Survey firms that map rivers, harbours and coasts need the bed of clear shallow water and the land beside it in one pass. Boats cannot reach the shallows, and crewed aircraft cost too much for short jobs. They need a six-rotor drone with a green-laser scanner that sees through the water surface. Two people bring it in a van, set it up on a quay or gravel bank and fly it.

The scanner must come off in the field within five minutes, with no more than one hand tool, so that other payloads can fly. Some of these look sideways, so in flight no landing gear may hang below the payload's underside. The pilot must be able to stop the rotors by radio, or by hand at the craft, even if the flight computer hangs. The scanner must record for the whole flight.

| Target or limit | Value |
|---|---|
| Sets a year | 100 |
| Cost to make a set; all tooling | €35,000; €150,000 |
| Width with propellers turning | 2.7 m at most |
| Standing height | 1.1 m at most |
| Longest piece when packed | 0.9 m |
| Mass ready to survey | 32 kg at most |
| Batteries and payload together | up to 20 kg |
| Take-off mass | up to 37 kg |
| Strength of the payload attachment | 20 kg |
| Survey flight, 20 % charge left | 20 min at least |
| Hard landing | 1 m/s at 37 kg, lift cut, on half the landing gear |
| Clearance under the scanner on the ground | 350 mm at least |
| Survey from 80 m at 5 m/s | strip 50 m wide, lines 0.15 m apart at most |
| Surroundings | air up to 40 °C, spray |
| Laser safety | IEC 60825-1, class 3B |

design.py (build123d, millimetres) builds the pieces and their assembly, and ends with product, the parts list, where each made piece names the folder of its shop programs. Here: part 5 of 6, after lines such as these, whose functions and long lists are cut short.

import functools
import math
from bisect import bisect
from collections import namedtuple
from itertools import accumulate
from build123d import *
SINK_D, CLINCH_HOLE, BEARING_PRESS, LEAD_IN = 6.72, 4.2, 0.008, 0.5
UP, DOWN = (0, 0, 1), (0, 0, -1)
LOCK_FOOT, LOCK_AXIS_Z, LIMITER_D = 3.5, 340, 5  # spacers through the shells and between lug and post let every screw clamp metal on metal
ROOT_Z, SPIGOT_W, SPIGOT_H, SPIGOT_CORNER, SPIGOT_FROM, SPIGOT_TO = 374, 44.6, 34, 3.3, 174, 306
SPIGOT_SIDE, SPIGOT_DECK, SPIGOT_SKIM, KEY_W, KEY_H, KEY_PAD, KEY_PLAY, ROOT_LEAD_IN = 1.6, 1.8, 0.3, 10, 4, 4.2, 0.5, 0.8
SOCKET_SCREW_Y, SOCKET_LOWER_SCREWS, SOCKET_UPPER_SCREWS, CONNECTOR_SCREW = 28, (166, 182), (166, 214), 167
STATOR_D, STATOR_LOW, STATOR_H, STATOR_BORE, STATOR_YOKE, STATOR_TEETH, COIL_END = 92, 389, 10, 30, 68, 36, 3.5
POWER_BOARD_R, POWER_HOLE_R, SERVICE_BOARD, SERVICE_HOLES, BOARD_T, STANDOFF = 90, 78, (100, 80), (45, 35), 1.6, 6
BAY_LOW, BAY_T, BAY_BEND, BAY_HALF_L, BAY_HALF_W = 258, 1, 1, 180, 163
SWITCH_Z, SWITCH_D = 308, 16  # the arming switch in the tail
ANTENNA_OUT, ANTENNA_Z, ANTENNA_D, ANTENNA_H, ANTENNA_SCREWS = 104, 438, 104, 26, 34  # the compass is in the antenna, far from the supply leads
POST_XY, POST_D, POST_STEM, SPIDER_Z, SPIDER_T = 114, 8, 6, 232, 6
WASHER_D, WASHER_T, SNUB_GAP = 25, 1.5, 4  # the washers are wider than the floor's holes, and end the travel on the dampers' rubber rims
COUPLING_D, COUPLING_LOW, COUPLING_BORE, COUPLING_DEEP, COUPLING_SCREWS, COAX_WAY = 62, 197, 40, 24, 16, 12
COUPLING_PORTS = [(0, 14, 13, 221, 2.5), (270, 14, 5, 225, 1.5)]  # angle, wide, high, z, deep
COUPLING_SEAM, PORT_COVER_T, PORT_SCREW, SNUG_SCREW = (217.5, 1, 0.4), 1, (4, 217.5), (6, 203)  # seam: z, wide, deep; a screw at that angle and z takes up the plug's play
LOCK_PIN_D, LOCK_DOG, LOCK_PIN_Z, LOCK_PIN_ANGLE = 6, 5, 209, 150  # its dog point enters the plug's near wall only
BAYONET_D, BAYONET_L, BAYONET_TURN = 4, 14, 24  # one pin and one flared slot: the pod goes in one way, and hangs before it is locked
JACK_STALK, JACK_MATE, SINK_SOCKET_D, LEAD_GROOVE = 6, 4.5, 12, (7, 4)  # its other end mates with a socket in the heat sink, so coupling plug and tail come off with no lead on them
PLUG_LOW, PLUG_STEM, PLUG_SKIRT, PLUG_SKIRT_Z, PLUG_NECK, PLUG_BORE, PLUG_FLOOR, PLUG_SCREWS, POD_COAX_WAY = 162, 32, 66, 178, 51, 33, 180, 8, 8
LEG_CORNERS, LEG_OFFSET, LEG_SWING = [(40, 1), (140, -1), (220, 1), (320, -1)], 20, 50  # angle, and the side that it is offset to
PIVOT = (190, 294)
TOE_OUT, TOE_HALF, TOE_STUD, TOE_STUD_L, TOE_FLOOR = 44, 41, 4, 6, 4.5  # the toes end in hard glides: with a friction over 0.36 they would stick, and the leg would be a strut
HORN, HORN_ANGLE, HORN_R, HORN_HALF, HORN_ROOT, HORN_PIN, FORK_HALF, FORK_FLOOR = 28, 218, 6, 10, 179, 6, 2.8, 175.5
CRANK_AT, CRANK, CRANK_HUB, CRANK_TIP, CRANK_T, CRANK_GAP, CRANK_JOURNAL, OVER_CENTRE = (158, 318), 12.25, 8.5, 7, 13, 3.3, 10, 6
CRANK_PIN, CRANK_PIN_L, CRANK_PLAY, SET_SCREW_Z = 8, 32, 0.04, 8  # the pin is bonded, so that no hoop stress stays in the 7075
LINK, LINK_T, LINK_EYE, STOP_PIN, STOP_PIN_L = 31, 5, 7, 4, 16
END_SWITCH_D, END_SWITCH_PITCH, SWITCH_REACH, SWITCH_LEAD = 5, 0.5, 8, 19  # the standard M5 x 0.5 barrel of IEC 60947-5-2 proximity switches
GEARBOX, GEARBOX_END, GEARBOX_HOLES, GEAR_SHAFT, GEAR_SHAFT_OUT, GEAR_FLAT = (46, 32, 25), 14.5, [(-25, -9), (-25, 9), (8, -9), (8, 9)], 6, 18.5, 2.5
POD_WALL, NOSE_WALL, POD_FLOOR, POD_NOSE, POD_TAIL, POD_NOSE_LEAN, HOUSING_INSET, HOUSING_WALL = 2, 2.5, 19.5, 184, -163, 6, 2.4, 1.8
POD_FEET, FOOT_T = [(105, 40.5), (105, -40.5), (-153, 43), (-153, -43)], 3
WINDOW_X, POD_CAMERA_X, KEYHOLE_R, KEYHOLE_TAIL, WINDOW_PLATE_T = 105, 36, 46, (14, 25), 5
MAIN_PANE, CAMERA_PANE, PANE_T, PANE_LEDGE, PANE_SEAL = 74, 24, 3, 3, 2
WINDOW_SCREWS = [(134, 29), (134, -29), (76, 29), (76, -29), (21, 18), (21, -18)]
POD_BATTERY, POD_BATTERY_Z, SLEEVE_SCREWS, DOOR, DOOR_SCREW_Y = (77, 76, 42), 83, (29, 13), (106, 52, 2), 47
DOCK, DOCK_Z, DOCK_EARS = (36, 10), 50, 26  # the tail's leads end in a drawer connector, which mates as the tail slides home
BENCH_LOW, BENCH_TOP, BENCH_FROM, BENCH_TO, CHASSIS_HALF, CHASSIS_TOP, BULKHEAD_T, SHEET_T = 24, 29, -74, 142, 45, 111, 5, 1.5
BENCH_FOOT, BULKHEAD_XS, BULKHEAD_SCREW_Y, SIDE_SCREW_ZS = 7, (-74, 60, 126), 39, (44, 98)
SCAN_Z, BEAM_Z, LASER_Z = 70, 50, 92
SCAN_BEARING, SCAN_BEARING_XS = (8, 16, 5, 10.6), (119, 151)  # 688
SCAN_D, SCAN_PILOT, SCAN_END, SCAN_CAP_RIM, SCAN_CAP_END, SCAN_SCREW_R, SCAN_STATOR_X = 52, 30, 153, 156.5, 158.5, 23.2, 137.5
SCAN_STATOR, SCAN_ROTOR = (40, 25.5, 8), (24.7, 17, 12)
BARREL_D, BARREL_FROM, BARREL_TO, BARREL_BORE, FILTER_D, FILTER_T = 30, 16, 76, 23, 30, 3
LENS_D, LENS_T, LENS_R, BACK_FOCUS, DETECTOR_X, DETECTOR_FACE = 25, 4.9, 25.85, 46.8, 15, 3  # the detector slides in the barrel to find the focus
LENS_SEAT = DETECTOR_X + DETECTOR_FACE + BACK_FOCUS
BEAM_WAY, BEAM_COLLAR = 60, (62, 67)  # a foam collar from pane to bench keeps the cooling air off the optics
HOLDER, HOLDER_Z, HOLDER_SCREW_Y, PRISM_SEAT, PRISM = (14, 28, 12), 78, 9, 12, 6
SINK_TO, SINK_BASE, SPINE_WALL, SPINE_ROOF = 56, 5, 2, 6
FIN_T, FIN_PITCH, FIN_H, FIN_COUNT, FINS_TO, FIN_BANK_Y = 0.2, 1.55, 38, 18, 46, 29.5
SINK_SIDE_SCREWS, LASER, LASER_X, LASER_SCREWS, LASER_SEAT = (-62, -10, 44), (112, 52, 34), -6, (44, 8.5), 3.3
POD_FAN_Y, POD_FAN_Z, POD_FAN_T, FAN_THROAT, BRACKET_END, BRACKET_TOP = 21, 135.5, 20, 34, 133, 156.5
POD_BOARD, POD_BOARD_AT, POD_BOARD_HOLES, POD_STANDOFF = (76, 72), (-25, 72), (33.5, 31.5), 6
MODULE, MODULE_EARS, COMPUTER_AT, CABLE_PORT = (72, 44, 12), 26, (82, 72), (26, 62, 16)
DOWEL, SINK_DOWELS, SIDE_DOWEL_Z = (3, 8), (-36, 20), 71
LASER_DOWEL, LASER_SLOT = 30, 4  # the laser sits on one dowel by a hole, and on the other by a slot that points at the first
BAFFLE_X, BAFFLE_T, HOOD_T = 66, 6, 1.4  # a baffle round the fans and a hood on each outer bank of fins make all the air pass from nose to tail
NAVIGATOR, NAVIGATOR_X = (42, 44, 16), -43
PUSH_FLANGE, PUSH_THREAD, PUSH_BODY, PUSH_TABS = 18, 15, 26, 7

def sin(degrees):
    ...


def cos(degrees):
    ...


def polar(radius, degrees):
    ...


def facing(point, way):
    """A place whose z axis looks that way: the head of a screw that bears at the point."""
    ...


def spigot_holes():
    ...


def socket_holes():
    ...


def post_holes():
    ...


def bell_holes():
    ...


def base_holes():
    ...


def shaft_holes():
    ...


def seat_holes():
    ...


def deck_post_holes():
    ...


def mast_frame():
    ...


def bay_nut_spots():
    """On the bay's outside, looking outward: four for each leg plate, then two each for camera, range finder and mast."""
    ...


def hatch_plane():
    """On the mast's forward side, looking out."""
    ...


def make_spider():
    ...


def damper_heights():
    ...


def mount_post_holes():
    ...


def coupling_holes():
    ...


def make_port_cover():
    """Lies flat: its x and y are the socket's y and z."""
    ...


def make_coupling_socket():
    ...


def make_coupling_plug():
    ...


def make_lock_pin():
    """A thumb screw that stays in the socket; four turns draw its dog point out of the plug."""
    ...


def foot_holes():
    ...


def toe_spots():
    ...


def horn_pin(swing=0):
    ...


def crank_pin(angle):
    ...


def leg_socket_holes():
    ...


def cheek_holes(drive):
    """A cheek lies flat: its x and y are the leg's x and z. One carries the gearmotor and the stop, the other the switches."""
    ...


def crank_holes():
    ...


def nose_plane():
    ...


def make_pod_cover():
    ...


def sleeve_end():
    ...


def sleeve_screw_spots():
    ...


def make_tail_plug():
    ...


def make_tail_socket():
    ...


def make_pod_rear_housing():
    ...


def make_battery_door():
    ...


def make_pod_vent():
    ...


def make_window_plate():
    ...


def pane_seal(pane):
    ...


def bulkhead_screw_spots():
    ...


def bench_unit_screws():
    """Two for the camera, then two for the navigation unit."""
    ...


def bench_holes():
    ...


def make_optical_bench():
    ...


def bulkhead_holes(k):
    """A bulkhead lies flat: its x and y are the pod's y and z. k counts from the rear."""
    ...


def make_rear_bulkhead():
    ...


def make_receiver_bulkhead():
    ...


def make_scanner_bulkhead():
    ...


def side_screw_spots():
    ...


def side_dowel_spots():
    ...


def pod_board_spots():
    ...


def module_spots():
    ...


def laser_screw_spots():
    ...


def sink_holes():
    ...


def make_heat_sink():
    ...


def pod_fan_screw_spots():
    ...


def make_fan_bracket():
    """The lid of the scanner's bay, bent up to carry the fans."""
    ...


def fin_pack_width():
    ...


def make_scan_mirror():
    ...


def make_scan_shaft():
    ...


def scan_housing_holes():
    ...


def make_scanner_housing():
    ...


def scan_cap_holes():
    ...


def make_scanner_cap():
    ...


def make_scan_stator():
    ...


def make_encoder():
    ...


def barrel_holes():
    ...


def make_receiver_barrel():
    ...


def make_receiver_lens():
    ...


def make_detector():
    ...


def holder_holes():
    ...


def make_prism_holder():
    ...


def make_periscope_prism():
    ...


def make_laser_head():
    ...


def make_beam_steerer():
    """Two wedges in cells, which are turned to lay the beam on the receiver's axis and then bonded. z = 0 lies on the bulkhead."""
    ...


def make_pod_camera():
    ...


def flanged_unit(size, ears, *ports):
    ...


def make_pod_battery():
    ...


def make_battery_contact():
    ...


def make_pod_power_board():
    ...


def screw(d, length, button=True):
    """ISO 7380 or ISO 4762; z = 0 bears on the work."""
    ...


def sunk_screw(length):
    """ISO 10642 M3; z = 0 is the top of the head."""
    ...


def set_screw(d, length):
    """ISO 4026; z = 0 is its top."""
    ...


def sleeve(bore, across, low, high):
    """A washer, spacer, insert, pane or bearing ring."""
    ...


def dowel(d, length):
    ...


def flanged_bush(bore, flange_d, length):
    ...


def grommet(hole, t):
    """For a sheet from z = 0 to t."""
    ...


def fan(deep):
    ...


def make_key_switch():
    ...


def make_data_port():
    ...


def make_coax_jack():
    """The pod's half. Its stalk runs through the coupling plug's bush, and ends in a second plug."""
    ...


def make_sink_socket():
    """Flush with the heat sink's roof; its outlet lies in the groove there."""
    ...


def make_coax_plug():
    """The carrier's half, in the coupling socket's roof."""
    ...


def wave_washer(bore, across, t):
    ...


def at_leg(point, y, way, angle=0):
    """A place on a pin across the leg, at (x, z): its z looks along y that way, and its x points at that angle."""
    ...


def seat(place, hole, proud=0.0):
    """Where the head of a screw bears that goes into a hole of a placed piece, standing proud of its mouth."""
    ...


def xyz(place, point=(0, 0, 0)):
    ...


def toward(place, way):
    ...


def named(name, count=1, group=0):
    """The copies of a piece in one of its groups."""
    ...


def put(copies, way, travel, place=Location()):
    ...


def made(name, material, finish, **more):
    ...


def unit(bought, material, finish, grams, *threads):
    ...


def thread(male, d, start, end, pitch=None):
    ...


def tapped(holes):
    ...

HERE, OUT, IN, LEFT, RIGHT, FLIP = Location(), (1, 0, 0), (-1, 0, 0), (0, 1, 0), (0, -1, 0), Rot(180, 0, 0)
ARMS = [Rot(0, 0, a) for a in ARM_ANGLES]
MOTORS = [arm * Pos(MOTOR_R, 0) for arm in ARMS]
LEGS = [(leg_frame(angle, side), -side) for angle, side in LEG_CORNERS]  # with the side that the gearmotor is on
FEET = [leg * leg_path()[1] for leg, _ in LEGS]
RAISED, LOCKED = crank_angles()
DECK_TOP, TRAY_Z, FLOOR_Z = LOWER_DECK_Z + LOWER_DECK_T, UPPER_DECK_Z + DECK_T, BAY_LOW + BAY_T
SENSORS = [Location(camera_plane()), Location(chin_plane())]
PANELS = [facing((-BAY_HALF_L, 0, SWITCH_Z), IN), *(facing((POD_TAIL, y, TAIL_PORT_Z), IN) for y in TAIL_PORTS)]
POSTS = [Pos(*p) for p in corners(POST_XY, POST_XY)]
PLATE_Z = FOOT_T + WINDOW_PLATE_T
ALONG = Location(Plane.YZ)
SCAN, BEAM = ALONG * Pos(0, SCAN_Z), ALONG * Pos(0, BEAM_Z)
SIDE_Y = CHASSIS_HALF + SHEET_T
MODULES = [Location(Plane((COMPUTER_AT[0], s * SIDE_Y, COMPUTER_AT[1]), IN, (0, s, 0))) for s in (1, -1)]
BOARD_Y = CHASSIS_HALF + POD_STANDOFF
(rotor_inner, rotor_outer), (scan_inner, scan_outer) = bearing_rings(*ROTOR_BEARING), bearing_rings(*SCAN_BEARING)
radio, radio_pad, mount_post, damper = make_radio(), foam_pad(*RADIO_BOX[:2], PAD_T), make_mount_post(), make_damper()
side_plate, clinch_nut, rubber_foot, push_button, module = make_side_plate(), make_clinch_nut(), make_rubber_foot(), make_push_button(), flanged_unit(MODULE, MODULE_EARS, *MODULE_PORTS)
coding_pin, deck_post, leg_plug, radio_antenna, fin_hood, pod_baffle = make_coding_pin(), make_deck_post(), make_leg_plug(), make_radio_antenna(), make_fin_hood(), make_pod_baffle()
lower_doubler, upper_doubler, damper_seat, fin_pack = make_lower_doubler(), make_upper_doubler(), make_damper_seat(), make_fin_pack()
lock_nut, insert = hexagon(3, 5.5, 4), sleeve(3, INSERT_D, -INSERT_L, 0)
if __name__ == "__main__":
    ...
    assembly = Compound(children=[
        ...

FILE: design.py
        *[mast_frame() * Pos(ANTENNA_OUT, s * ANTENNA_SCREWS, ANTENNA_Z - 4) * FLIP * screw(3, 10) for s in (1, -1)],  # Antenna screw
        *[post * Pos(0, 0, FLOOR_Z) * Rot(0, 0, a) * damper_seat for post, (a, _) in zip(POSTS, LEG_CORNERS)],  # Damper seat
        *[post * damper for post in POSTS],  # Damper
        *[post * mount_post for post in POSTS],  # Mount post
        *[post * Pos(0, 0, damper_heights()[1]) * sleeve(4.3, WASHER_D, 0, WASHER_T) for post in POSTS],  # Damper washer
        *[post * Pos(0, 0, damper_heights()[1] + WASHER_T) * screw(4, 10) for post in POSTS],  # Damper screw
        Pos(0, 0, SPIDER_Z) * make_spider(),  # Spider-1
        *[post * Pos(0, 0, SPIDER_Z) * FLIP * screw(4, 16) for post in POSTS],  # Spider screw
        Pos(0, 0, BAY_LOW) * grommet(COAX_WAY, BAY_T),  # Floor grommet-1
        Pos(0, 0, SPIDER_Z + SPIDER_T) * flanged_bush(COAX_WAY - 2, 16, SPIDER_T),  # Cable bush-1
        HERE * make_coupling_socket(),  # Coupling socket-1
        *[seat(HERE, h, SPIDER_T) * screw(4, 12) for h in coupling_holes()[2:6]],  # Coupling screw
        seat(HERE, coupling_holes()[6], 10 - (COUPLING_D - COUPLING_BORE) / 2) * set_screw(3, 10),  # Snug screw-1
        ALONG * Pos(0, 0, COUPLING_D / 2 - COUPLING_PORTS[0][4]) * make_port_cover(),  # Port cover-1
        *[seat(HERE, h, PORT_COVER_T) * screw(2, 5, False) for h in coupling_holes()[7:9]],  # Port cover screw
        seat(HERE, coupling_holes()[0]) * make_lock_pin(),  # Lock pin-1
        seat(HERE, coupling_holes()[1]) * FLIP * dowel(BAYONET_D, BAYONET_L),  # Bayonet pin-1
        HERE * make_coax_plug(),  # Coax plug-1

        HERE * make_coupling_plug(),  # Coupling plug-1
        *[seat(HERE, h, PLUG_FLOOR - PLUG_LOW) * screw(4, 25, False) for h in sink_holes()[:4]],  # Plug screw
        Pos(0, 0, PLUG_FLOOR) * flanged_bush(JACK_STALK, 12, PLUG_FLOOR - PLUG_LOW),  # Plug bush-1
        HERE * make_coax_jack(),  # Coax jack-1

        HERE * make_sink_socket(),  # Sink socket-1
        HERE * make_pod_cover(),  # Pod cover-1
        HERE * make_pod_vent(),  # Pod vent-1
        HERE * make_pod_rear_housing(),  # Pod rear housing-1
        *[facing((sleeve_end() + 2.7, y, z), IN) * screw(3, 16) for y, z in sleeve_screw_spots()],  # Housing screw
        Pos(POD_TAIL, 0, POD_BATTERY_Z) * make_pod_battery(),  # Pod battery-1
        Pos(sleeve_end(), 0, POD_BATTERY_Z) * make_battery_contact(),  # Battery contact-1
        Location(Plane((POD_TAIL, 0, POD_BATTERY_Z), LEFT, IN)) * make_battery_door(),  # Battery door-1
        *[facing((POD_TAIL, s * DOOR_SCREW_Y, POD_BATTERY_Z), IN) * insert for s in (1, -1)],  # Door insert
        *[facing((POD_TAIL - DOOR[2], s * DOOR_SCREW_Y, POD_BATTERY_Z), IN) * screw(3, 6) for s in (1, -1)],  # Door screw
        PANELS[1] * push_button,  # Pod button-1
        PANELS[2] * make_data_port(),  # Data port-1
        PANELS[3] * make_key_switch(),  # Key switch-1
        HERE * make_tail_plug(),  # Tail plug-1
        HERE * make_tail_socket(),  # Tail socket-1
        *[facing((BENCH_FROM - 2, s * DOCK_EARS, DOCK_Z), IN) * screw(3, 6) for s in (1, -1)],  # Tail socket screw
        Pos(0, 0, FOOT_T) * make_window_plate(),  # Window plate-1
        Pos(WINDOW_X, 0) * sleeve(0, MAIN_PANE, PLATE_Z - PANE_T, PLATE_Z),  # Scanner pane-1
        Pos(POD_CAMERA_X, 0) * sleeve(0, CAMERA_PANE, PLATE_Z - PANE_T, PLATE_Z),  # Camera pane-1
        Pos(WINDOW_X, 0, PLATE_Z + 0.4 * PANE_SEAL) * pane_seal(MAIN_PANE),  # Scanner pane seal-1
        Pos(POD_CAMERA_X, 0, PLATE_Z + 0.4 * PANE_SEAL) * pane_seal(CAMERA_PANE),  # Camera pane seal-1
        Pos(WINDOW_X, 0) * sleeve(*BEAM_COLLAR, PLATE_Z, BENCH_LOW),  # Beam collar-1
        *[Pos(*p, FOOT_T) * FLIP * sunk_screw(25) for p in WINDOW_SCREWS],  # Window screw
        *[Pos(*p, FOOT_T) * rubber_foot for p in POD_FEET],  # Pod foot
        Pos(0, 0, BENCH_LOW) * make_optical_bench(),  # Optical bench-1
        ALONG * Pos(0, 0, BULKHEAD_XS[0]) * make_rear_bulkhead(),  # Rear bulkhead-1
        ALONG * Pos(0, 0, BULKHEAD_XS[1]) * make_receiver_bulkhead(),  # Receiver bulkhead-1
        ALONG * Pos(0, 0, BULKHEAD_XS[2]) * make_scanner_bulkhead(),  # Scanner bulkhead-1
        *[Pos(*p, BENCH_LOW) * FLIP * sunk_screw(10) for p in bulkhead_screw_spots()],  # Bench screw
        *[at_leg((0, 0), y, -1) * side_plate for y in (SIDE_Y, -CHASSIS_HALF)],  # Side plate
        *[at_leg(CABLE_PORT, s * CHASSIS_HALF, s) * grommet(CABLE_PORT[2], SHEET_T) for s in (1, -1)],  # Side grommet
        *[at_leg(p, s * SIDE_Y, s) * screw(3, 8) for s in (1, -1) for p in side_screw_spots()],  # Side screw
        *[at_leg(p, s * SIDE_Y, -s) * dowel(*DOWEL) for s in (1, -1) for p in side_dowel_spots()],  # Side dowel
        *[at_leg(p, s * CHASSIS_HALF, -s) * clinch_nut for s in (1, -1) for p in module_spots()],  # Side nut
        *[at_leg(p, CHASSIS_HALF, 1) * sleeve(3, CLINCH_HOLE, 0, POD_STANDOFF) for p in pod_board_spots()],  # Board standoff
        at_leg(POD_BOARD_AT, BOARD_Y, 1, 180) * make_pod_power_board(),  # Pod power board-1
        *[at_leg(p, BOARD_Y + BOARD_T, 1) * screw(3, 6) for p in pod_board_spots()],  # Pod board screw
        MODULES[0] * module,  # Digitiser-1
        MODULES[1] * module,  # Computer-1
        *[place * Pos(0, s * MODULE_EARS, 2) * screw(3, 6) for place in MODULES for s in (1, -1)],  # Module screw
        Pos(NAVIGATOR_X, 0, BENCH_TOP) * flanged_unit(NAVIGATOR, NAVIGATOR[1] / 2 + 4, 3),  # Navigation unit-1
        Pos(POD_CAMERA_X, 0, BENCH_TOP) * make_pod_camera(),  # Pod camera-1
        *[Pos(*p, BENCH_TOP + 2) * screw(3, 6) for p in bench_unit_screws()],  # Unit screw
        HERE * make_heat_sink(),  # Heat sink-1
        Pos(LASER_X, 0, CHASSIS_TOP) * make_laser_head(),  # Laser head-1
        *[Pos(*p, CHASSIS_TOP - LASER[2] + LASER_SEAT) * FLIP * screw(3, 35, False) for p in laser_screw_spots()],  # Laser screw
        *[Pos(LASER_X + s * LASER_DOWEL, 0, CHASSIS_TOP - DOWEL[1] / 2) * dowel(*DOWEL) for s in (1, -1)],  # Laser dowel
        ALONG * Pos(0, LASER_Z, BULKHEAD_XS[1] + BULKHEAD_T) * make_beam_steerer(),  # Beam steerer-1
        HERE * make_fan_bracket(),  # Fan bracket-1
        *[Pos(*p, CHASSIS_TOP + SHEET_T) * screw(3, 8) for p in bulkhead_screw_spots()[2:]],  # Bracket screw
        *[facing((SINK_TO, y, z), IN) * clinch_nut for y, z in pod_fan_screw_spots()],  # Fan nut
        *[ALONG * Pos(s * POD_FAN_Y, POD_FAN_Z, SINK_TO + SHEET_T) * fan(POD_FAN_T) for s in (1, -1)],  # Pod fan
        *[facing((SINK_TO + SHEET_T + POD_FAN_T, y, z), OUT) * screw(3, 25) for y, z in pod_fan_screw_spots()],  # Pod fan screw
        *[Pos(BENCH_FROM, s * FIN_BANK_Y + fin_pack_width() / 2, CHASSIS_TOP + SINK_BASE) * Rot(0, 0, -90) * fin_pack for s in (1, -1, 0)],  # Fin pack
        *[Pos(0, s * FIN_BANK_Y) * fin_hood for s in (1, -1)],  # Fin hood
        *[Pos(BAFFLE_X + BAFFLE_T / 2, 0) * Rot(0, 0, turn) * ALONG * Pos(0, 0, -BAFFLE_T / 2) * pod_baffle for turn in (0, 180)],  # Pod baffle
        BEAM * make_receiver_barrel(),  # Receiver barrel-1
        BEAM * sleeve(0, FILTER_D, BARREL_TO - FILTER_T, BARREL_TO),  # Line filter-1
        BEAM * Pos(0, 0, LENS_SEAT) * make_receiver_lens(),  # Receiver lens-1
        BEAM * Pos(0, 0, DETECTOR_X) * make_detector(),  # Detector-1
        seat(BEAM, barrel_holes()[0], 0.47) * set_screw(3, 4),  # Detector set screw-1
        ALONG * Pos(0, HOLDER_Z, BULKHEAD_XS[1] + BULKHEAD_T) * make_prism_holder(),  # Prism holder-1
        *[seat(ALONG * Pos(0, HOLDER_Z, BULKHEAD_XS[1] + BULKHEAD_T), h) * screw(3, 20) for h in holder_holes()],  # Holder screw
        HERE * make_periscope_prism(),  # Periscope prism-1
        SCAN * make_scanner_housing(),  # Scanner housing-1
        seat(SCAN, scan_housing_holes()[-1]) * flanged_bush(3, 7, 6),  # Lead bush-1
        SCAN * make_scanner_cap(),  # Scanner cap-1
        *[seat(SCAN, h) * screw(3, 30, False) for h in scan_cap_holes()[:4]],  # Scanner screw
        *[SCAN * Pos(0, 0, x) * scan_outer for x in SCAN_BEARING_XS],  # Scanner bearing outer
        *[SCAN * Pos(0, 0, x) * scan_inner for x in SCAN_BEARING_XS],  # Scanner bearing inner
        SCAN * Pos(0, 0, SCAN_BEARING_XS[1] + SCAN_BEARING[2]) * wave_washer(12.8, 15.6, 0.2),  # Wave washer-1
        SCAN * Pos(0, 0, SCAN_STATOR_X) * make_scan_stator(),  # Scanner stator-1
        SCAN * Pos(0, 0, SCAN_STATOR_X - 2) * sleeve(SCAN_ROTOR[1], SCAN_ROTOR[0], 0, SCAN_ROTOR[2]),  # Scanner rotor-1
        SCAN * make_scan_shaft(),  # Scan shaft-1
        SCAN * make_scan_mirror(),  # Scan mirror-1
        SCAN * Pos(0, 0, SCAN_CAP_END) * make_encoder(),  # Encoder-1
        SCAN * Pos(0, 0, SCAN_CAP_END) * sleeve(6.04, 20, 2, 5),  # Encoder disc-1
        *[seat(SCAN, h, 2) * screw(3, 8) for h in scan_cap_holes()[4:]],  # Encoder screw
    ])

    YELLOW, BLACK, SOFT_BLACK, ANODISED, BRIGHT = "#f0b420 paint", "#2a2a2c plastic", "black rubber", "#26262a anodised", "aluminium"
    ALLOY, STRONG_ALLOY, SHEET_ALLOY, NYLON = "aluminium 6061-T6", "aluminium 7075-T6", "aluminium 5052-H32", "PA6-GF30"
    ROTOR_MOTOR = "frameless outrunner motor 9210, 36 slots 42 poles, 120 rpm/V, 50 V 45 A 2 kW, 4 N m peak"
    LEG_MOTOR = "self-locking worm gear motor 12 V 6 rpm, 1.5 N m, 0.6 A, 6 mm shaft with flat"
    SCAN_MOTOR = "frameless servo motor 4008, 12 V 2 A, 0.1 N m, 0.28 N m peak"
    SCAN_ENCODER = "optical kit encoder 18 bit, 5 V, 6 mm hub"
    FASTENERS = {
        "ISO7380 M3x6": ["Controller screw", "Bay screw", "Door screw", "Pod board screw", "Module screw", "Unit screw", "Stay screw", "Tail socket screw", "Mast cover screw"],
        "ISO7380 M3x8": ["Leg plate screw", "Mast screw", "Deck post screw", "Side screw", "Bracket screw", "Encoder screw"],
        "ISO7380 M3x10": ["Lock post screw", "Cheek screw", "Gearmotor screw", "Antenna screw"],
        "ISO7380 M3x12": ["Receptacle screw"], "ISO7380 M3x14": ["Lock lug screw", "Tray screw"], "ISO7380 M3x16": ["Board screw", "Housing screw", "Bay fan screw"], "ISO7380 M3x20": ["Holder screw"], "ISO7380 M3x25": ["Pod fan screw"],
        "ISO7380 M4x8": ["Lower socket screw", "Upper socket screw"], "ISO7380 M4x10": ["Cap screw", "Damper screw"], "ISO7380 M4x12": ["Coupling screw"], "ISO7380 M4x16": ["Spider screw"],
        "ISO4762 M2x5": ["Port cover screw"], "ISO4762 M3x16": ["Propeller screw", "Foot screw"], "ISO4762 M3x30": ["Scanner screw"], "ISO4762 M3x35": ["Laser screw"],
        "ISO4762 M4x8": ["Motor screw"], "ISO4762 M4x16": ["Leg clamp screw"], "ISO4762 M4x25": ["Plug screw"], "ISO4762 M4x40": ["Draw screw"],
        "ISO10642 M3x10": ["Bench screw"], "ISO10642 M3x12": ["Magnet screw"], "ISO10642 M3x25": ["Window screw"], "ISO4026 M3x4": ["Detector set screw"], "ISO4026 M3x10": ["Snug screw"], "ISO4026 M4x6": ["Crank set screw"],
        "ISO10511 M3": ["Board nut", "Tray nut", "Magnet nut", "Foot nut", "Bay fan nut"], "INSERT M3x4": ["Door insert", "Stay insert", "Mast insert"],
        "CLINCH M3": ["Bay nut", "Side nut", "Fan nut"], "STANDOFF M3x6": ["Board standoff"], "ISO2338 8x50": ["Pivot pin"],
        "ISO2338 3x8": ["Side dowel", "Laser dowel"], "ISO2338 4x6": ["Doubler dowel"], "ISO2338 4x14": ["Bayonet pin"], "ISO2338 2.5x24": ["Leg key"],
        "BEARING 6901": ["Rotor bearing outer", "Rotor bearing inner"], "BEARING 688": ["Scanner bearing outer", "Scanner bearing inner"],
        "ORING 70x2": ["Scanner pane seal"], "ORING 20x2": ["Camera pane seal"], "FOOT 10x3": ["Pod foot"], "LED 5": ["Tip lamp"]}
    PANEL_THREAD = thread(True, SWITCH_D, (0, 0, 0), (0, 0, -PUSH_THREAD), 1)
    pieces = {
        **made("Lower deck", ALLOY, ANODISED), **made("Upper deck", ALLOY, ANODISED), **made("Deck post", ALLOY, BRIGHT), **made("Hub shell", "ABS", BLACK), **made("Canopy", "ABS", YELLOW),
        **made("Lower doubler", STRONG_ALLOY, ANODISED), **made("Upper doubler", STRONG_ALLOY, ANODISED),
        **made("Canopy bracket", "PA12", BLACK), **made("Battery tray", SHEET_ALLOY, BRIGHT), **made("Service board", "FR4", "green"), **made("Distribution board", "FR4", "green"),
        **made("Arm socket", ALLOY, ANODISED, threads=tapped(socket_holes())), **made("Root spigot", ALLOY, ANODISED, threads=tapped(spigot_holes())),
        **made("Lock post", ALLOY, ANODISED, threads=tapped(post_holes())), **made("Lock lug", ALLOY, ANODISED),
        **made("Arm lower shell", NYLON, BLACK), **made("Arm upper shell", NYLON, YELLOW), **made("Tip lens", "PETG", "clear"), **made("Socket holder", "PA12", BLACK),
        **made("Motor seat", ALLOY, BRIGHT), **made("Motor base", ALLOY, ANODISED), **made("Motor bell", ALLOY, BRIGHT), **made("Rotor shaft", "stainless steel 303", "stainless steel"), **made("Shaft cap", ALLOY, BRIGHT),
        **made("Bearing spacer", ALLOY, BRIGHT), **made("Propeller plate", ALLOY, BRIGHT),
        **made("Drive cheek", STRONG_ALLOY, ANODISED), **made("Switch cheek", STRONG_ALLOY, ANODISED), **made("Leg plate", ALLOY, ANODISED), **made("Leg socket", ALLOY, ANODISED), **made("Leg crank", STRONG_ALLOY, ANODISED),
        **made("Leg link", "stainless steel 17-4PH", "stainless steel"), **made("Leg tube", STRONG_ALLOY, ANODISED), **made("Leg plug", "PA12", BLACK), **made("Leg foot", NYLON, BLACK),
        **made("Bay", SHEET_ALLOY, ANODISED), **made("Antenna mast", "PA12", BLACK), **made("Mast cover", "PA12", BLACK), **made("Mast stay", "PA12", BLACK), **made("Mount post", ALLOY, BRIGHT), **made("Spider", STRONG_ALLOY, ANODISED), **made("Damper seat", SHEET_ALLOY, ANODISED),
        **made("Coupling socket", ALLOY, ANODISED), **made("Port cover", SHEET_ALLOY, ANODISED), **made("Coupling plug", ALLOY, ANODISED),
        **made("Pod cover", "ABS", YELLOW), **made("Pod vent", "PA12", BLACK), **made("Pod rear housing", "PA12", BLACK), **made("Battery door", "PA12", BLACK), **made("Window plate", ALLOY, ANODISED),
        **made("Optical bench", ALLOY, ANODISED), **made("Rear bulkhead", ALLOY, ANODISED), **made("Receiver bulkhead", ALLOY, ANODISED), **made("Scanner bulkhead", ALLOY, ANODISED),
        **made("Side plate", SHEET_ALLOY, ANODISED), **made("Heat sink", "aluminium 6063-T6", ANODISED), **made("Fan bracket", SHEET_ALLOY, ANODISED), **made("Pod power board", "FR4", "green"),
        **made("Receiver barrel", ALLOY, ANODISED), **made("Prism holder", ALLOY, ANODISED), **made("Scanner housing", ALLOY, ANODISED), **made("Scanner cap", ALLOY, ANODISED),
        **made("Scan shaft", "stainless steel 303", "stainless steel"), **made("Fin pack", "aluminium 1050-H14", BRIGHT), **made("Fin hood", "PA12", BLACK), **made("Pod baffle", "foam", SOFT_BLACK),
        **{f"Propeller {hand}": unit(f"two-blade propeller 28 x 9.2 {hand}, foam-cored carbon, balanced, pilot 10, 4 x M3 on 23", "carbon and epoxy", BLACK, 95) for hand in ("ccw", "cw")},
        **{f"{half} coding pin": unit("connector guide and coding pin 3.5 x 17, press-in", "stainless steel", "stainless steel", 1) for half in ("Plug", "Receptacle")},
        **{name: unit(f"aluminium round spacer {size}, plain, outside {across}", "aluminium", finish, grams)
           for name, size, across, finish, grams in (("Lock post spacer", "M3 x 1.5", LIMITER_D, BRIGHT, 0.05), ("Lock lug spacer", "M3 x 6", LIMITER_D, BRIGHT, 0.19), ("Draw spacer", "M4 x 20", 8, ANODISED, 1.9))},
        **{name: {"bought": size} for size, names in FASTENERS.items() for name in names},
        **{name: unit(f"hardened dowel pin {d} m6 x {long}, steel, ISO 8734", "hardened steel, 60 HRC", "ground steel", grams)
           for name, d, long, grams in (("Crank pin", CRANK_PIN, CRANK_PIN_L, 12.6), ("Horn pin", HORN_PIN, 2 * HORN_HALF, 4.4), ("Stop pin", STOP_PIN, STOP_PIN_L, 1.6))},
        "Edge seal": unit("EPDM foam sealing strip 4 x 3.5, self-adhesive", "foam", SOFT_BLACK, 1), "Beam collar": unit("black foam ring 62 x 67 x 22, self-adhesive", "foam", SOFT_BLACK, 1.5),
        "Canopy magnet": unit("MAGNET 16x4.5 countersunk pot, 40 N", "steel, neodymium", "nickel", 5.7), "Canopy keeper": unit("keeper disc for pot magnets 16 x 1.5, zinc steel", "steel", "zinc steel", 2.4),
        "Battery plug": unit("anti-spark battery plug, 2 poles, keyed, 150 A", "PA6, brass", "yellow plastic", 9),
        "Coax jack": unit("blind-mate concentric through jack, with contacts at both ends, 50 ohm coax and two ring contacts", "PBT, brass", "nickel", 9), "Coax plug": unit("blind-mate concentric plug, 50 ohm coax and two ring contacts", "PBT, brass", "nickel", 5),
        "Sink socket": unit("blind-mate concentric socket, right angle, 50 ohm coax and two ring contacts, with two plugged leads", "PBT, brass", "nickel", 3),
        "Tail plug": unit("drawer connector plug, 2 x 15 A and 16 signal contacts, USB rated", "PBT, brass", BLACK, 8), "Tail socket": unit("drawer connector socket, 2 x 15 A and 16 signal contacts that float 0.6", "PBT, brass", BLACK, 5),
        "Radio antenna": unit("self-adhesive flexible dipole antenna 85 x 13, with coaxial lead", "polyimide, copper", BLACK, 1.5),
        "Board spacer": unit("aluminium round spacer M3 x 6, plain, outside 6", "aluminium", BRIGHT, 0.33),
        "Flight battery": unit("lithium polymer battery 6S 22.2 V 17 Ah 15C, with protection, thermistor and socket", "lithium polymer", "#38404c plastic", 2200),
        "Battery pad": unit("self-adhesive neoprene foam strip 14 x 3", "foam", SOFT_BLACK, 2), "Stop pad": unit("self-adhesive neoprene foam strip 10 x 5", "foam", SOFT_BLACK, 1),
        "Pack pad": unit("self-adhesive neoprene foam strip 14 x 1.5", "foam", SOFT_BLACK, 0.3),
        "Floor grommet": unit("rubber grommet for a hole of 12 in sheet of 1", "rubber", SOFT_BLACK, 0.4), "Side grommet": unit("rubber grommet for a hole of 16 in sheet of 1.5", "rubber", SOFT_BLACK, 0.5),
        "Cable bush": unit("nylon cable bush 10 x 12 x 6, flange 16", "PA6", BLACK, 0.4), "Plug bush": unit("nylon cable bush 6 x 8 x 18, flange 12", "PA6", BLACK, 0.5),
        "Lead bush": unit("nylon cable bush 3 x 5 x 6, flange 7", "PA6", BLACK, 0.1),
        "Battery strap": unit("hook and loop battery strap 25 mm", "fabric", "black fabric", 16),
        "Arm receptacle": unit("blind-mate connector socket, 2 x 80 A and 4 signal contacts that float 0.6, gold plated", "PBT, brass", BLACK, 22, thread(False, 3, (CONNECTOR_SCREW, 0, SPIGOT_H / 2 - SPIGOT_SKIM), (CONNECTOR_SCREW, 0, SPIGOT_H / 2 - 9))),
        "Arm plug": unit("blind-mate connector plug, 2 x 80 A and 4 signal contacts, gold plated", "PBT, brass", BLACK, 18),
        "Rotor stator": unit(ROTOR_MOTOR, "laminated silicon steel", "steel", 170), "Rotor winding": unit(ROTOR_MOTOR, "copper", "copper", 95), "Magnet ring": unit(ROTOR_MOTOR, "steel ring with neodymium magnets", "#2e2e30 paint", 90),
        "Speed controller": unit("brushless speed controller 12S 50 V 80 A, sensorless, potted, with a keyed blind-mate plug, safe torque off input 8 to 60 V and lamp output", "aluminium, epoxy", BLACK, 42),
        "Well socket": unit("blind-mate connector socket, keyed, 2 x 60 A and 5 signal contacts that float 0.6, gold plated", "PBT, brass", BLACK, 8),
        "Pivot bush": unit("flanged plain bush 8 x 10 x 7, flange 15, bronze-backed PTFE, 250 MPa", "bronze, PTFE", "bronze", 2.3), "Crank bush": unit("flanged plain bush 10 x 12 x 7, flange 18, bronze-backed PTFE, 250 MPa", "bronze, PTFE", "bronze", 3),
        "Gearmotor": unit(LEG_MOTOR, "zinc, steel, copper", "zinc steel", 147, *(thread(False, 3, (x, y, 0), (x, y, -5)) for x, y in GEARBOX_HOLES)), "Gearmotor shaft": unit(LEG_MOTOR, "steel", "steel", 8.6),
        "End switch": unit("inductive proximity switch M5 x 0.5, 14 long, 1.5 mm, 12 V, NPN open collector without pull-up, normally open, with lock nut", "stainless steel", "stainless steel", 2.5, thread(True, END_SWITCH_D, (0, 0, 0), (0, 0, -SWITCH_REACH), END_SWITCH_PITCH)),
        "Toe bumper": unit("screw-in glide 9 x 5, stud M4 x 6 with locking patch, acetal with PTFE, friction 0.2", "acetal (POM)", "white plastic", 0.5, thread(True, TOE_STUD, (0, 0, 0), (0, 0, -TOE_STUD_L))),
        "Pilot camera": unit("panel-mount pilot camera 5 V 1 W", "aluminium, glass", BLACK, 28), "Range finder": unit("panel-mount laser range finder 5 V 0.6 W, 100 m", "ABS, glass", BLACK, 18),
        "Bay fan": unit("fan 40 x 10, 12 V 1 W", "PBT", BLACK, 14), "Pod fan": unit("fan 40 x 20, 12 V 3.7 W, 7 l/s, 320 Pa", "PBT", BLACK, 35),
        "Controller pad": unit("self-adhesive damping foam pad 84 x 45 x 3", "foam", SOFT_BLACK, 2), "Radio pad": unit("self-adhesive damping foam pad 56 x 32 x 3", "foam", SOFT_BLACK, 1),
        "Flight controller": unit("flight controller 5 V 3 W, triple inertial sensors, barometer, external compass on CAN", "aluminium, FR4", "dark grey paint", 75),
        "Telemetry radio": unit("telemetry and video radio 5 V 3 W", "aluminium, FR4", "dark grey paint", 32), "Satellite receiver": unit("satellite receiver 5 V 1 W with antenna splitter and two CAN ports", "aluminium, FR4", "dark grey paint", 32),
        "Control receiver": unit("radio control receiver 5 V 0.5 W, with two latching stop relays and a changeover interlock relay", "ABS, FR4", BLACK, 18),
        "Arming button": unit("panel push button 16 mm, latching, flush, two poles, 3 A", "stainless steel", "blackened steel", 16, PANEL_THREAD),
        "Pod button": unit("panel push button 16 mm, latching, flush, 3 A, lit 12 V", "stainless steel", "blackened steel", 16, PANEL_THREAD),
        "Key switch": unit("panel key switch 16 mm, off and on, two poles, 1 A", "zinc, brass", "blackened steel", 16, PANEL_THREAD),
        "Data port": unit("sealed USB-C panel socket 16 mm", "stainless steel", "blackened steel", 12, PANEL_THREAD),
        "Panel nut": unit("panel nut M16 x 1, 19 across flats", "brass", "nickel", 2.8, thread(False, SWITCH_D, (0, 0, 0), (0, 0, 3), 1)),
        "Antenna": unit("multi-band satellite antenna with three-axis compass, active, 5 V, with a coaxial lead and MMCX plug and a CAN lead and keyed plug", "ASA, FR4", BLACK, 128, *(thread(False, 3, (0, s * ANTENNA_SCREWS, 0), (0, s * ANTENNA_SCREWS, 7)) for s in (1, -1))),
        "Damper": unit("rubber cone mount with snubbing rim 24 x 12, panel hole 20, 20 N/mm, 120 N, shock 600 N", "rubber", SOFT_BLACK, 1.8), "Damper washer": unit("large or penny washer M4, 25 x 1.5, zinc steel", "steel", "zinc steel", 5.6),
        "Lock pin": unit("knurled thumb screw M6 x 15 with dog point, stainless, with locking patch", "stainless steel", "blackened steel", 12, thread(True, LOCK_PIN_D, (0, 0, 0), (0, 0, 0.5 - (COUPLING_D - COUPLING_BORE) / 2))),
        "Pod battery": unit("lithium-ion battery 14.4 V 98 Wh, with protection and thermistor", "lithium-ion cells, PC", BLACK, 500), "Battery contact": unit("battery blade connector, 5 poles, 15 A", "PBT, brass", BLACK, 4),
        "Scanner pane": unit("coated glass window 74 x 3", "glass", "clear", 32), "Camera pane": unit("coated glass window 24 x 3", "glass", "clear", 3.4),
        "Computer": unit("embedded computer module 14.4 V 15 W", "aluminium, FR4", BRIGHT, 95), "Digitiser": unit("waveform digitiser module 14.4 V 20 W, with scanner servo drive", "aluminium, FR4", BRIGHT, 95),
        "Navigation unit": unit("satellite and inertial navigation unit 14.4 V 3.5 W", "aluminium, FR4", "dark grey paint", 60), "Pod camera": unit("board camera 2 MP, global shutter, 5 V 1.5 W", "FR4, glass", BLACK, 16),
        "Laser head": unit("pulsed laser head with driver, trigger input, Peltier-stabilised diode and crystal, thermal cut-out at a base of 60 C and a spring-closed shutter on its own 0.15 A input, 532 nm, 5 uJ, 20 kHz, class 3B, 14.4 V 55 W", "aluminium, glass", BRIGHT, 480),
        "Detector": unit("photodetector module with amplifier, 14.4 V 2 W", "aluminium, glass", ANODISED, 48),
        "Line filter": unit("line filter 532 nm, 30 x 3", "glass", "clear", 5.3), "Receiver lens": unit("singlet lens 25 mm, plano-convex, f 50 mm, glass", "glass", "clear", 4.1), "Periscope prism": unit("rhomboid prism 6 x 6, offset 42", "glass", "clear", 3.8),
        "Wave washer": {**unit("wave spring washer for bearing 625, 15.6 x 12.8 x 0.2, 20 N", "spring steel", "bright steel", 0.1), "flexible": True},
        "Rotor wave washer": {**unit("wave spring washer for bearing 6901, 23.7 x 19 x 0.3, free height 1.6, 40 N at 0.9", "spring steel", "bright steel", 0.4), "flexible": True},
        "Scan mirror": unit("pyramidal polygon mirror 76 x 30, four facets at 45 degrees, bore 6, diamond-cut to 0.13 um and 10 arc seconds, protected coat for 532 nm, balanced", "aluminium", "polished aluminium", 138),
        "Beam steerer": unit("beam steering wedge pair in rotating cells 13 x 14, 15 mrad", "aluminium, glass", ANODISED, 3.5),
        "Scanner stator": unit(SCAN_MOTOR, "laminated silicon steel, copper", "copper", 61), "Scanner rotor": unit(SCAN_MOTOR, "steel ring with neodymium magnets", "nickel", 22.4),
        "Encoder": unit(SCAN_ENCODER, "PC, FR4", BLACK, 6), "Encoder disc": unit(SCAN_ENCODER, "glass, aluminium", BRIGHT, 2)}
    for name, holes in {"Deck post": deck_post_holes(), "Motor seat": seat_holes(), "Motor base": base_holes(), "Motor bell": bell_holes(), "Rotor shaft": shaft_holes(), "Drive cheek": cheek_holes(True), "Switch cheek": cheek_holes(False),
                        "Leg socket": leg_socket_holes(), "Leg crank": crank_holes(), "Leg foot": foot_holes(), "Mount post": mount_post_holes(), "Coupling socket": coupling_holes(), "Optical bench": bench_holes(), "Rear bulkhead": bulkhead_holes(0), "Receiver bulkhead": bulkhead_holes(1),
                        "Scanner bulkhead": bulkhead_holes(2), "Heat sink": sink_holes(), "Receiver barrel": barrel_holes(), "Scanner cap": scan_cap_holes()}.items():
        pieces[name]["threads"] = tapped(holes)

    bodies, joins, joints, drives, loops, stops, order = {"airframe": ["Lower deck-1"]}, [], [], [], [], [], []

    def join(how, name, others):
        joins.extend([other, name, how] for other in others)

    # Hub
    RADIOS = ["Telemetry radio-1", "Control receiver-1", "Satellite receiver-1"]
    for k, (deck, plate) in enumerate((deck, plate) for deck in ("Lower", "Upper") for plate in named(f"{deck} doubler", 4)):
        join("glue", f"{deck} deck-1", [plate])
        join("press", plate, named("Doubler dowel", 2, k))
    order += [{"put": ["Lower deck-1"]}, put(named("Lower doubler", 4), DOWN, 10), put(named("Doubler dowel", 8), DOWN, 10), put(named("Arm socket", 6), UP, 20), put(named("Lower socket screw", 24), DOWN, 12)]
    for k, arm in enumerate(ARMS):
        receptacle, pin = named("Arm receptacle", 1, k), named("Receptacle coding pin", 1, k)
        join("press", receptacle[0], pin)
        order += [{"group": f"receptacle {k + 1}", "steps": [{"put": receptacle}, put(pin, OUT, 10, arm)]}, put([f"@receptacle {k + 1}"], IN, 30, arm)]
    order += [put(named("Board screw", 4), UP, 20), put(named("Board spacer", 4), DOWN, 16), put(["Service board-1"], DOWN, 12), put(named("Board nut", 4), DOWN, 10),
              put(named("Board screw", 10)[4:], DOWN, 20), put(named("Board spacer", 10)[4:], UP, 16), put(["Distribution board-1"], UP, 45), put(named("Deck post", 6), UP, 10),
              put(["Controller pad-1", *named("Radio pad", 2)], DOWN, 10), put(["Flight controller-1", *RADIOS[:2]], DOWN, 10),
              put(["Hub shell-1"], DOWN, 50), put(named("Radio antenna", 4), UP, 25), put(named("Lock post spacer", 12), DOWN, 5), put(named("Lock post", 6), DOWN, 20), put(named("Lock post screw", 12), DOWN, 25),
              {"group": "stay", "steps": [{"put": ["Mast stay-1"]}, put(named("Stay insert", 2), LEFT, 8), put(named("Stay insert", 2, 1), UP, 8)]}, put(["@stay"], DOWN, 30), put(named("Stay screw", 2), UP, 12),
              {"group": "upper deck", "steps": [
                  {"put": ["Upper deck-1"]}, put(named("Upper doubler", 4), DOWN, 10), put(named("Doubler dowel", 8, 1), DOWN, 10),
                  put(["Battery tray-1", *named("Canopy magnet", 6)], UP, 20), put([*named("Tray screw", 4), *named("Magnet screw", 6)], UP, 15),
                  put([*named("Tray nut", 4), *named("Magnet nut", 6)], DOWN, 10), put([*named("Battery pad", 3), *named("Stop pad", 4)], UP, 20)]},
              put(["@upper deck"], UP, 30), put([*named("Upper socket screw", 24), *named("Receptacle screw", 6), *named("Deck post screw", 6)], UP, 15), put(named("Edge seal", 6), UP, 30)]
    join("press", "Mast stay-1", named("Stay insert", 4))
    join("glue", "Hub shell-1", [*named("Edge seal", 6), *named("Radio antenna", 4)])
    join("glue", "Lower deck-1", ["Controller pad-1", *named("Radio pad", 2)])
    join("glue", "Battery tray-1", [*named("Battery pad", 3), *named("Stop pad", 4)])
    join("glue", "Canopy-1", named("Canopy bracket", 3))
    for bracket, keeper, magnet in zip(named("Canopy bracket", 3), named("Canopy keeper", 3), named("Canopy magnet", 6)[::2]):
        joins += [[keeper, bracket, "glue"], [keeper, magnet, "magnet"]]
    joins += [[plug, pack, "press"] for plug, pack in zip(named("Battery plug", 4), named("Flight battery", 4))]  # held by their contact springs
    for k in range(3):
        join("glue", f"Flight battery-{k + 1}", named("Pack pad", 2, k))
    for strap in named("Battery strap", 2):
        join("tie", strap, ["Flight battery-1", "Flight battery-4"])  # drawn tight through its buckle and closed by hooks and loops

    # Leg drives
    for k, (leg, m) in enumerate(LEGS):
        n, one, some = k + 1, lambda name: f"{name}-{k + 1}", lambda name, count=1: named(name, count, k)
        near, far, (driven, idle), inward, outward, axis = one("Drive cheek"), one("Switch cheek"), some("Leg crank", 2), (0, -m, 0), (0, m, 0), toward(leg, LEFT)
        near_bushes, far_bushes = map(list, zip(some("Pivot bush", 2), some("Crank bush", 2)))
        bodies[f"leg {n}"] = [*map(one, ("Leg socket", "Pivot pin", "Horn pin", "Leg clamp screw", "Leg tube", "Leg plug", "Leg key", "Leg foot", "Foot screw", "Foot nut")), *some("Toe bumper", 2)]
        bodies[f"crank {n}"] = [driven, idle, *map(one, ("Gearmotor shaft", "Crank set screw", "Crank pin"))]
        bodies[f"link {n}"] = some("Leg link")
        pin = lambda p: xyz(leg, (p[0], 0, p[1]))
        joints += [{"name": f"leg {n}", "type": "hinge", "on": "airframe", "moves": f"leg {n}", "at": pin(PIVOT), "axis": axis, "range": [0, LEG_SWING]},
                   {"name": f"crank {n}", "type": "hinge", "on": "airframe", "moves": f"crank {n}", "at": pin(CRANK_AT), "axis": axis, "range": [0, round(RAISED - LOCKED, 1)]},
                   {"name": f"link {n}", "type": "hinge", "on": f"crank {n}", "moves": f"link {n}", "at": pin(crank_pin(RAISED)), "axis": axis}]
        loops.append({"between": [f"link {n}", f"leg {n}"], "at": pin(horn_pin()), "axis": axis})
        stops.append({"joint": f"crank {n}", "at": round(RAISED - LOCKED, 1), "between": [driven, one("Stop pin")]})
        drives.append({"joint": f"crank {n}", "by": [one("Gearmotor"), one("Gearmotor shaft")], "rated": 1.5, "peak": 1.75, "speed": 36, "brake": True})
        join("press", near, [*near_bushes, one("Stop pin")])
        join("press", far, far_bushes)
        join("glue", one("Crank pin"), [driven, idle])  # with retaining compound, which cures between the cheeks: their bushes line up the journals
        join("glue", one("Leg tube"), [one("Leg plug")])
        join("press", one("Leg tube"), [one("Leg key")])
        join("press", one("Leg socket"), [one("Pivot pin"), one("Horn pin")])
        join("clamp", one("Leg tube"), [one("Leg socket"), one("Leg foot")])
        order += [{"group": f"knuckle {n}", "steps": [
                      {"put": some("Leg socket")}, put(some("Leg link"), IN, 40, leg), put([one("Horn pin"), one("Pivot pin"), one("Crank pin")], outward, 55, leg), put([driven], outward, 20, leg), put([idle], inward, 20, leg)]},
                  {"group": f"far cheek {n}", "steps": [{"put": [far]}, put(far_bushes, outward, 10, leg), put(some("End switch", 2), inward, 15, leg)]},
                  {"group": f"leg drive {n}", "steps": [
                      {"put": [near]}, put(near_bushes, inward, 15, leg), put([one("Gearmotor"), one("Gearmotor shaft")], outward, 22, leg), put(some("Gearmotor screw", 4), inward, 15, leg), put(some("Stop pin"), inward, 15, leg),
                      put([f"@knuckle {n}"], inward, 40, leg), put(some("Crank set screw"), (-cos(RAISED), 0, -sin(RAISED)), 8, leg), put([f"@far cheek {n}"], inward, 40, leg),
                      {"put": some("Leg plate"), "path": [toward(leg, p) for p in ((30, 0, 0), (0, 0, 7), (30, 0, 0))]}, put(some("Leg plate screw", 2), OUT, 12, leg)]},
                  put([f"@leg drive {n}"], DOWN, 90), put(some("Cheek screw", 4), UP, 15)]

    # Bay and mount
    join("press", "Bay-1", named("Bay nut", 22))
    join("press", "Antenna mast-1", named("Mast insert", 4))
    join("press", "Spider-1", ["Cable bush-1"])
    join("press", "Coupling plug-1", ["Plug bush-1"])
    join("glue", "Plug bush-1", ["Coax jack-1"])
    join("glue", "Coupling socket-1", ["Coax plug-1"])
    join("press", "Coupling socket-1", ["Bayonet pin-1"])
    join("glue", "Bay-1", ["Radio pad-3", *named("Damper seat", 4)])
    joins += [[box, pad, "glue"] for box, pad in zip(["Flight controller-1", *RADIOS], ["Controller pad-1", *named("Radio pad", 3)])]
    order += [{"group": "mast", "steps": [{"put": ["Antenna mast-1"]}, put(["Antenna-1"], UP, 10), put(named("Antenna screw", 2), DOWN, 12),
                                         *(put(copies, UP, 10, Location(hatch_plane())) for copies in (named("Mast insert", 4), ["Mast cover-1"], named("Mast cover screw", 4)))]},
              {"group": "spider", "steps": [
                  {"put": ["Coupling socket-1"]}, put(["Bayonet pin-1"], UP, 16, seat(HERE, coupling_holes()[1])), put(["Coax plug-1"], DOWN, 40), put(["Port cover-1"], OUT, 5), put(named("Port cover screw", 2), OUT, 8),
                  put(["Spider-1"], UP, 10), put(named("Coupling screw", 4), UP, 18), put(["Cable bush-1"], UP, 12)]},
              {"group": "bay", "steps": [
                  {"put": ["Bay-1"]}, *(put(named("Bay nut", 2, k), DOWN, 8, spot) for k, spot in enumerate(bay_nut_spots()[::2])),
                  *({"put": [plate], "path": [[0, 0, 2], [*(round(v, 1) for v in polar(-20, a)), 0], [0, 0, 80]]} for plate, (a, _) in zip(named("Damper seat", 4), LEG_CORNERS)),
                  put(["Bay fan-1"], UP, 80), put(named("Bay fan screw", 4), DOWN, 20), put(named("Bay fan nut", 4), UP, 10),
                  put(["Pilot camera-1"], OUT, 25), put(named("Bay screw", 2, 8), OUT, 10), put(["Range finder-1"], UP, 20, SENSORS[1]), put(named("Bay screw", 2, 9), UP, 10, SENSORS[1]),
                  put(["Radio pad-3"], UP, 80), put(RADIOS[2:], UP, 80),
                  put(["Arming button-1"], IN, 36), put(["Panel nut-1"], OUT, 35), put([*named("Damper", 4), "Floor grommet-1"], UP, 12), put(named("Mount post", 4), DOWN, 15), put(named("Damper washer", 4), UP, 10), put(named("Damper screw", 4), UP, 15),
                  put(["@spider"], DOWN, 20), put(named("Spider screw", 4), DOWN, 20), put(["@mast"], LEFT, 60), put(named("Mast screw", 2), LEFT, 12)]},
              put(["@bay"], DOWN, 90), *(put(named("Bay screw", 4, k), OUT, 12, leg) for k, (leg, _) in enumerate(LEGS)), put(named("Mast screw", 2, 1), LEFT, 12)]

    # Arms and rotors
    for k, arm in enumerate(ARMS):
        n, one, some = k + 1, lambda name: f"{name}-{k + 1}", lambda name, count=1: named(name, count, k)
        blades, outers, inners = f"Propeller {'cw' if k % 2 else 'ccw'}-{k // 2 + 1}", some("Rotor bearing outer", 2), some("Rotor bearing inner", 2)
        bodies[f"rotor {n}"] = [*map(one, ("Motor bell", "Magnet ring", "Rotor shaft", "Bearing spacer", "Shaft cap", "Cap screw", "Propeller plate")), blades, *inners, *some("Propeller screw", 4)]
        joints.append({"name": f"rotor {n}", "type": "hinge", "on": "airframe", "moves": f"rotor {n}", "at": xyz(MOTORS[k], (0, 0, STATOR_LOW)), "axis": UP})
        drives.append({"joint": f"rotor {n}", "by": [one("Rotor stator"), one("Magnet ring")], "rated": 2.5, "peak": 4, "speed": 6 * 4800, "brake": False})
        join("glue", one("Arm lower shell"), map(one, ("Arm upper shell", "Root spigot", "Motor seat", "Socket holder", "Tip lens")))
        join("glue", one("Socket holder"), [one("Well socket")])
        join("glue", one("Root spigot"), map(one, ("Arm plug", "Arm upper shell")))
        join("glue", one("Tip lens"), [one("Tip lamp")])
        join("glue", one("Motor base"), [one("Rotor stator")])
        join("glue", one("Motor bell"), [one("Magnet ring")])
        join("press", one("Motor base"), outers[:1])
        join("press", one("Arm plug"), [one("Plug coding pin")])
        join("glue", one("Lock lug"), [one("Draw spacer")])
        join("press", one("Rotor shaft"), [one("Motor bell")])
        order += [{"group": f"bell {n}", "steps": [{"put": some("Motor bell")}, put(some("Rotor shaft"), UP, 30), put(some("Magnet ring"), UP, 30)]},
                  {"group": f"motor {n}", "steps": [
                      {"put": some("Motor base")}, put([outers[0], inners[0]], DOWN, 10), put([one("Bearing spacer"), one("Rotor wave washer")], UP, 22), put([outers[1], inners[1]], UP, 10), put([one("Rotor stator"), one("Rotor winding")], DOWN, 20), put([f"@bell {n}"], DOWN, 35),
                      put(some("Shaft cap"), UP, 5), put(some("Cap screw"), UP, 12), put(some("Speed controller"), UP, 10), put(some("Controller screw", 2), UP, 10)]},
                  {"group": f"lamp {n}", "steps": [{"put": some("Tip lens")}, put(some("Tip lamp"), IN, 12, arm)]},
                  {"group": f"arm {n}", "steps": [
                      {"put": some("Arm lower shell")}, put(some("Motor seat"), DOWN, 30), put(some("Socket holder"), UP, 25), put(some("Root spigot"), UP, 25),
                      put(some("Arm plug"), IN, 20, arm), put(some("Plug coding pin"), IN, 12, arm), put(some("Well socket"), UP, 20), put([f"@lamp {n}"], OUT, 25, arm),  # the three ends of the finished loom
                      put(some("Lock lug spacer", 2), DOWN, 10), put(some("Lock lug"), DOWN, 10), put(some("Lock lug screw", 2), DOWN, 25), put(some("Draw spacer"), IN, 10, arm),
                      put(some("Arm upper shell"), UP, 30), put([f"@motor {n}"], DOWN, 45), put(some("Motor screw", 4), DOWN, 35)]},
                  put([f"@arm {n}"], OUT, 75, arm), put(some("Draw screw"), OUT, 45, arm), put([blades], DOWN, 12), put(some("Propeller plate"), DOWN, 5), put(some("Propeller screw", 4), DOWN, 20)]

    # Legs, batteries and canopy
    for k, (leg, _) in enumerate(LEGS):
        some = lambda name, count=1: named(name, count, k)
        order += [{"group": f"leg tube {k + 1}", "steps": [{"put": some("Leg tube")}, put(some("Leg plug"), IN, 36, leg), put(some("Leg key"), UP, 26)]},
                  put([f"@leg tube {k + 1}"], OUT, 32, leg), put(some("Leg clamp screw"), LEFT, 20, leg), put(some("Leg foot"), OUT, 40, FEET[k]), put(some("Foot screw"), LEFT, 26, leg),
                  put(some("Foot nut"), RIGHT, 16, leg), put(some("Toe bumper", 2), UP, 10, FEET[k] * toe_spots()[0])]
    for k, pack in enumerate(named("Flight battery", 3)):
        order += [{"group": f"pack {k + 1}", "steps": [{"put": [pack]}, put(named("Pack pad", 2, k), LEFT, 5)]}, put([f"@pack {k + 1}"], UP, 95)]
    order += [put(["Flight battery-4"], UP, 95), {"put": named("Battery strap", 2), "in_place": "wound"},
              put(named("Battery plug", 2), OUT, 10), put(named("Battery plug", 2, 1), IN, 10),
              {"group": "canopy", "steps": [{"put": ["Canopy-1"]}, put(named("Canopy bracket", 3), DOWN, 40), put(named("Canopy keeper", 3), DOWN, 8)]}, put(["@canopy"], UP, 130)]

    # Pod
    bodies["scan mirror"] = ["Scan shaft-1", "Scan mirror-1", "Scanner rotor-1", "Encoder disc-1", *named("Scanner bearing inner", 2)]
    joints.append({"name": "scan mirror", "type": "hinge", "on": "airframe", "moves": "scan mirror", "at": xyz(SCAN, (0, 0, SCAN_STATOR_X)), "axis": OUT})
    drives.append({"joint": "scan mirror", "by": ["Scanner stator-1", "Scanner rotor-1"], "rated": 0.1, "peak": 0.28, "speed": 6 * 750, "brake": False})
    join("glue", "Scan shaft-1", ["Scan mirror-1", "Scanner rotor-1", "Encoder disc-1", *named("Scanner bearing inner", 2)])
    join("glue", "Scanner housing-1", ["Scanner stator-1"])
    join("press", "Scanner housing-1", ["Scanner bearing outer-1", "Lead bush-1"])
    join("glue", "Receiver barrel-1", ["Receiver bulkhead-1", "Line filter-1", "Receiver lens-1"])
    join("glue", "Prism holder-1", ["Periscope prism-1"])
    join("press", "Side plate-1", [*named("Side nut", 2), *named("Board standoff", 4)])
    join("press", "Side plate-2", named("Side nut", 2, 1))
    join("press", "Fan bracket-1", named("Fan nut", 4))
    join("glue", "Pod cover-1", ["Pod vent-1", *named("Pod foot", 2, 1)])
    join("glue", "Window plate-1", named("Pod foot", 2))
    join("glue", "Scanner pane-1", ["Beam collar-1"])
    join("glue", "Pod rear housing-1", ["Battery contact-1", "Tail plug-1"])
    join("glue", "Receiver bulkhead-1", ["Beam steerer-1"])
    join("glue", "Heat sink-1", [*named("Fin pack", 3), "Sink socket-1"])  # the fins with thermal epoxy
    joins += [[hood, pack, "glue"] for hood, pack in zip(named("Fin hood", 2), named("Fin pack", 2))]
    join("press", "Heat sink-1", named("Laser dowel", 2))
    for k in range(2):
        join("glue", f"Side plate-{k + 1}", named("Pod baffle", 1, k))
        joins += [[pin, part, "press"] for pin, part in zip(named("Side dowel", 4, k), ("Rear bulkhead-1", "Receiver bulkhead-1", "Heat sink-1", "Heat sink-1"))]
    join("press", "Pod rear housing-1", named("Door insert", 2))
    order += [{"group": "spindle", "steps": [{"put": ["Scan shaft-1"]}, put(["Scanner rotor-1"], OUT, 32), put(["Scanner bearing outer-2", "Scanner bearing inner-2"], OUT, 16)]},
              {"group": "scanner", "steps": [
                  {"put": ["Scanner bulkhead-1"]}, put(["Scanner housing-1"], OUT, 18), put(["Lead bush-1"], LEFT, 10), put(["Scanner bearing outer-1", "Scanner bearing inner-1"], OUT, 40),
                  put(["Scanner stator-1"], OUT, 22), put(["@spindle"], OUT, 65), put(["Wave washer-1"], OUT, 10), put(["Scanner cap-1"], OUT, 16),
                  put(named("Scanner screw", 4), OUT, 35), put(["Scan mirror-1"], IN, 32), put(["Encoder disc-1"], OUT, 8), put(["Encoder-1"], OUT, 10), put(named("Encoder screw", 2), OUT, 10)]},
              {"group": "receiver", "steps": [
                  {"put": ["Receiver bulkhead-1"]}, put(["Receiver barrel-1"], OUT, 52), put(["Receiver lens-1"], OUT, 14), put(["Line filter-1"], OUT, 6), put(["Detector-1"], IN, 10), put(["Detector set screw-1"], UP, 6),
                  put(["Prism holder-1", "Beam steerer-1"], OUT, 10), put(named("Holder screw", 2), OUT, 22), put(["Periscope prism-1"], OUT, 10)]},
              {"group": "laser", "steps": [{"put": ["Heat sink-1"]}, put(named("Fin pack", 2), UP, 50), {"put": ["Fin pack-3"], "path": [[0, 0, 1], [-125, 0, 0]]}, put(["Sink socket-1"], UP, 10),
                                          put(named("Laser dowel", 2), DOWN, 8), put(["Laser head-1"], DOWN, 10), put(named("Laser screw", 4), DOWN, 42)]},
              {"group": "left side", "steps": [{"put": ["Side plate-1"]}, put([*named("Side nut", 2), *named("Board standoff", 4)], RIGHT, 10), put(["Side grommet-1"], LEFT, 6)]},
              {"group": "right side", "steps": [{"put": ["Side plate-2"]}, put(named("Side nut", 2, 1), LEFT, 10), put(["Side grommet-2"], RIGHT, 6)]},
              {"group": "fan bracket", "steps": [{"put": ["Fan bracket-1"]}, put(named("Fan nut", 4), IN, 10)]},
              {"group": "cover", "steps": [{"put": ["Pod cover-1"]}, put(["Pod vent-1"], UP, 30, Location(nose_plane()))]},
              {"group": "tail", "steps": [{"put": ["Pod rear housing-1"]}, put(named("Door insert", 2), IN, 8), put(["Battery contact-1"], OUT, 12), put(["Tail plug-1"], IN, 16),
                                         put(["Pod button-1", "Data port-1", "Key switch-1"], IN, 36), put(named("Panel nut", 4)[1:], OUT, 35)]},
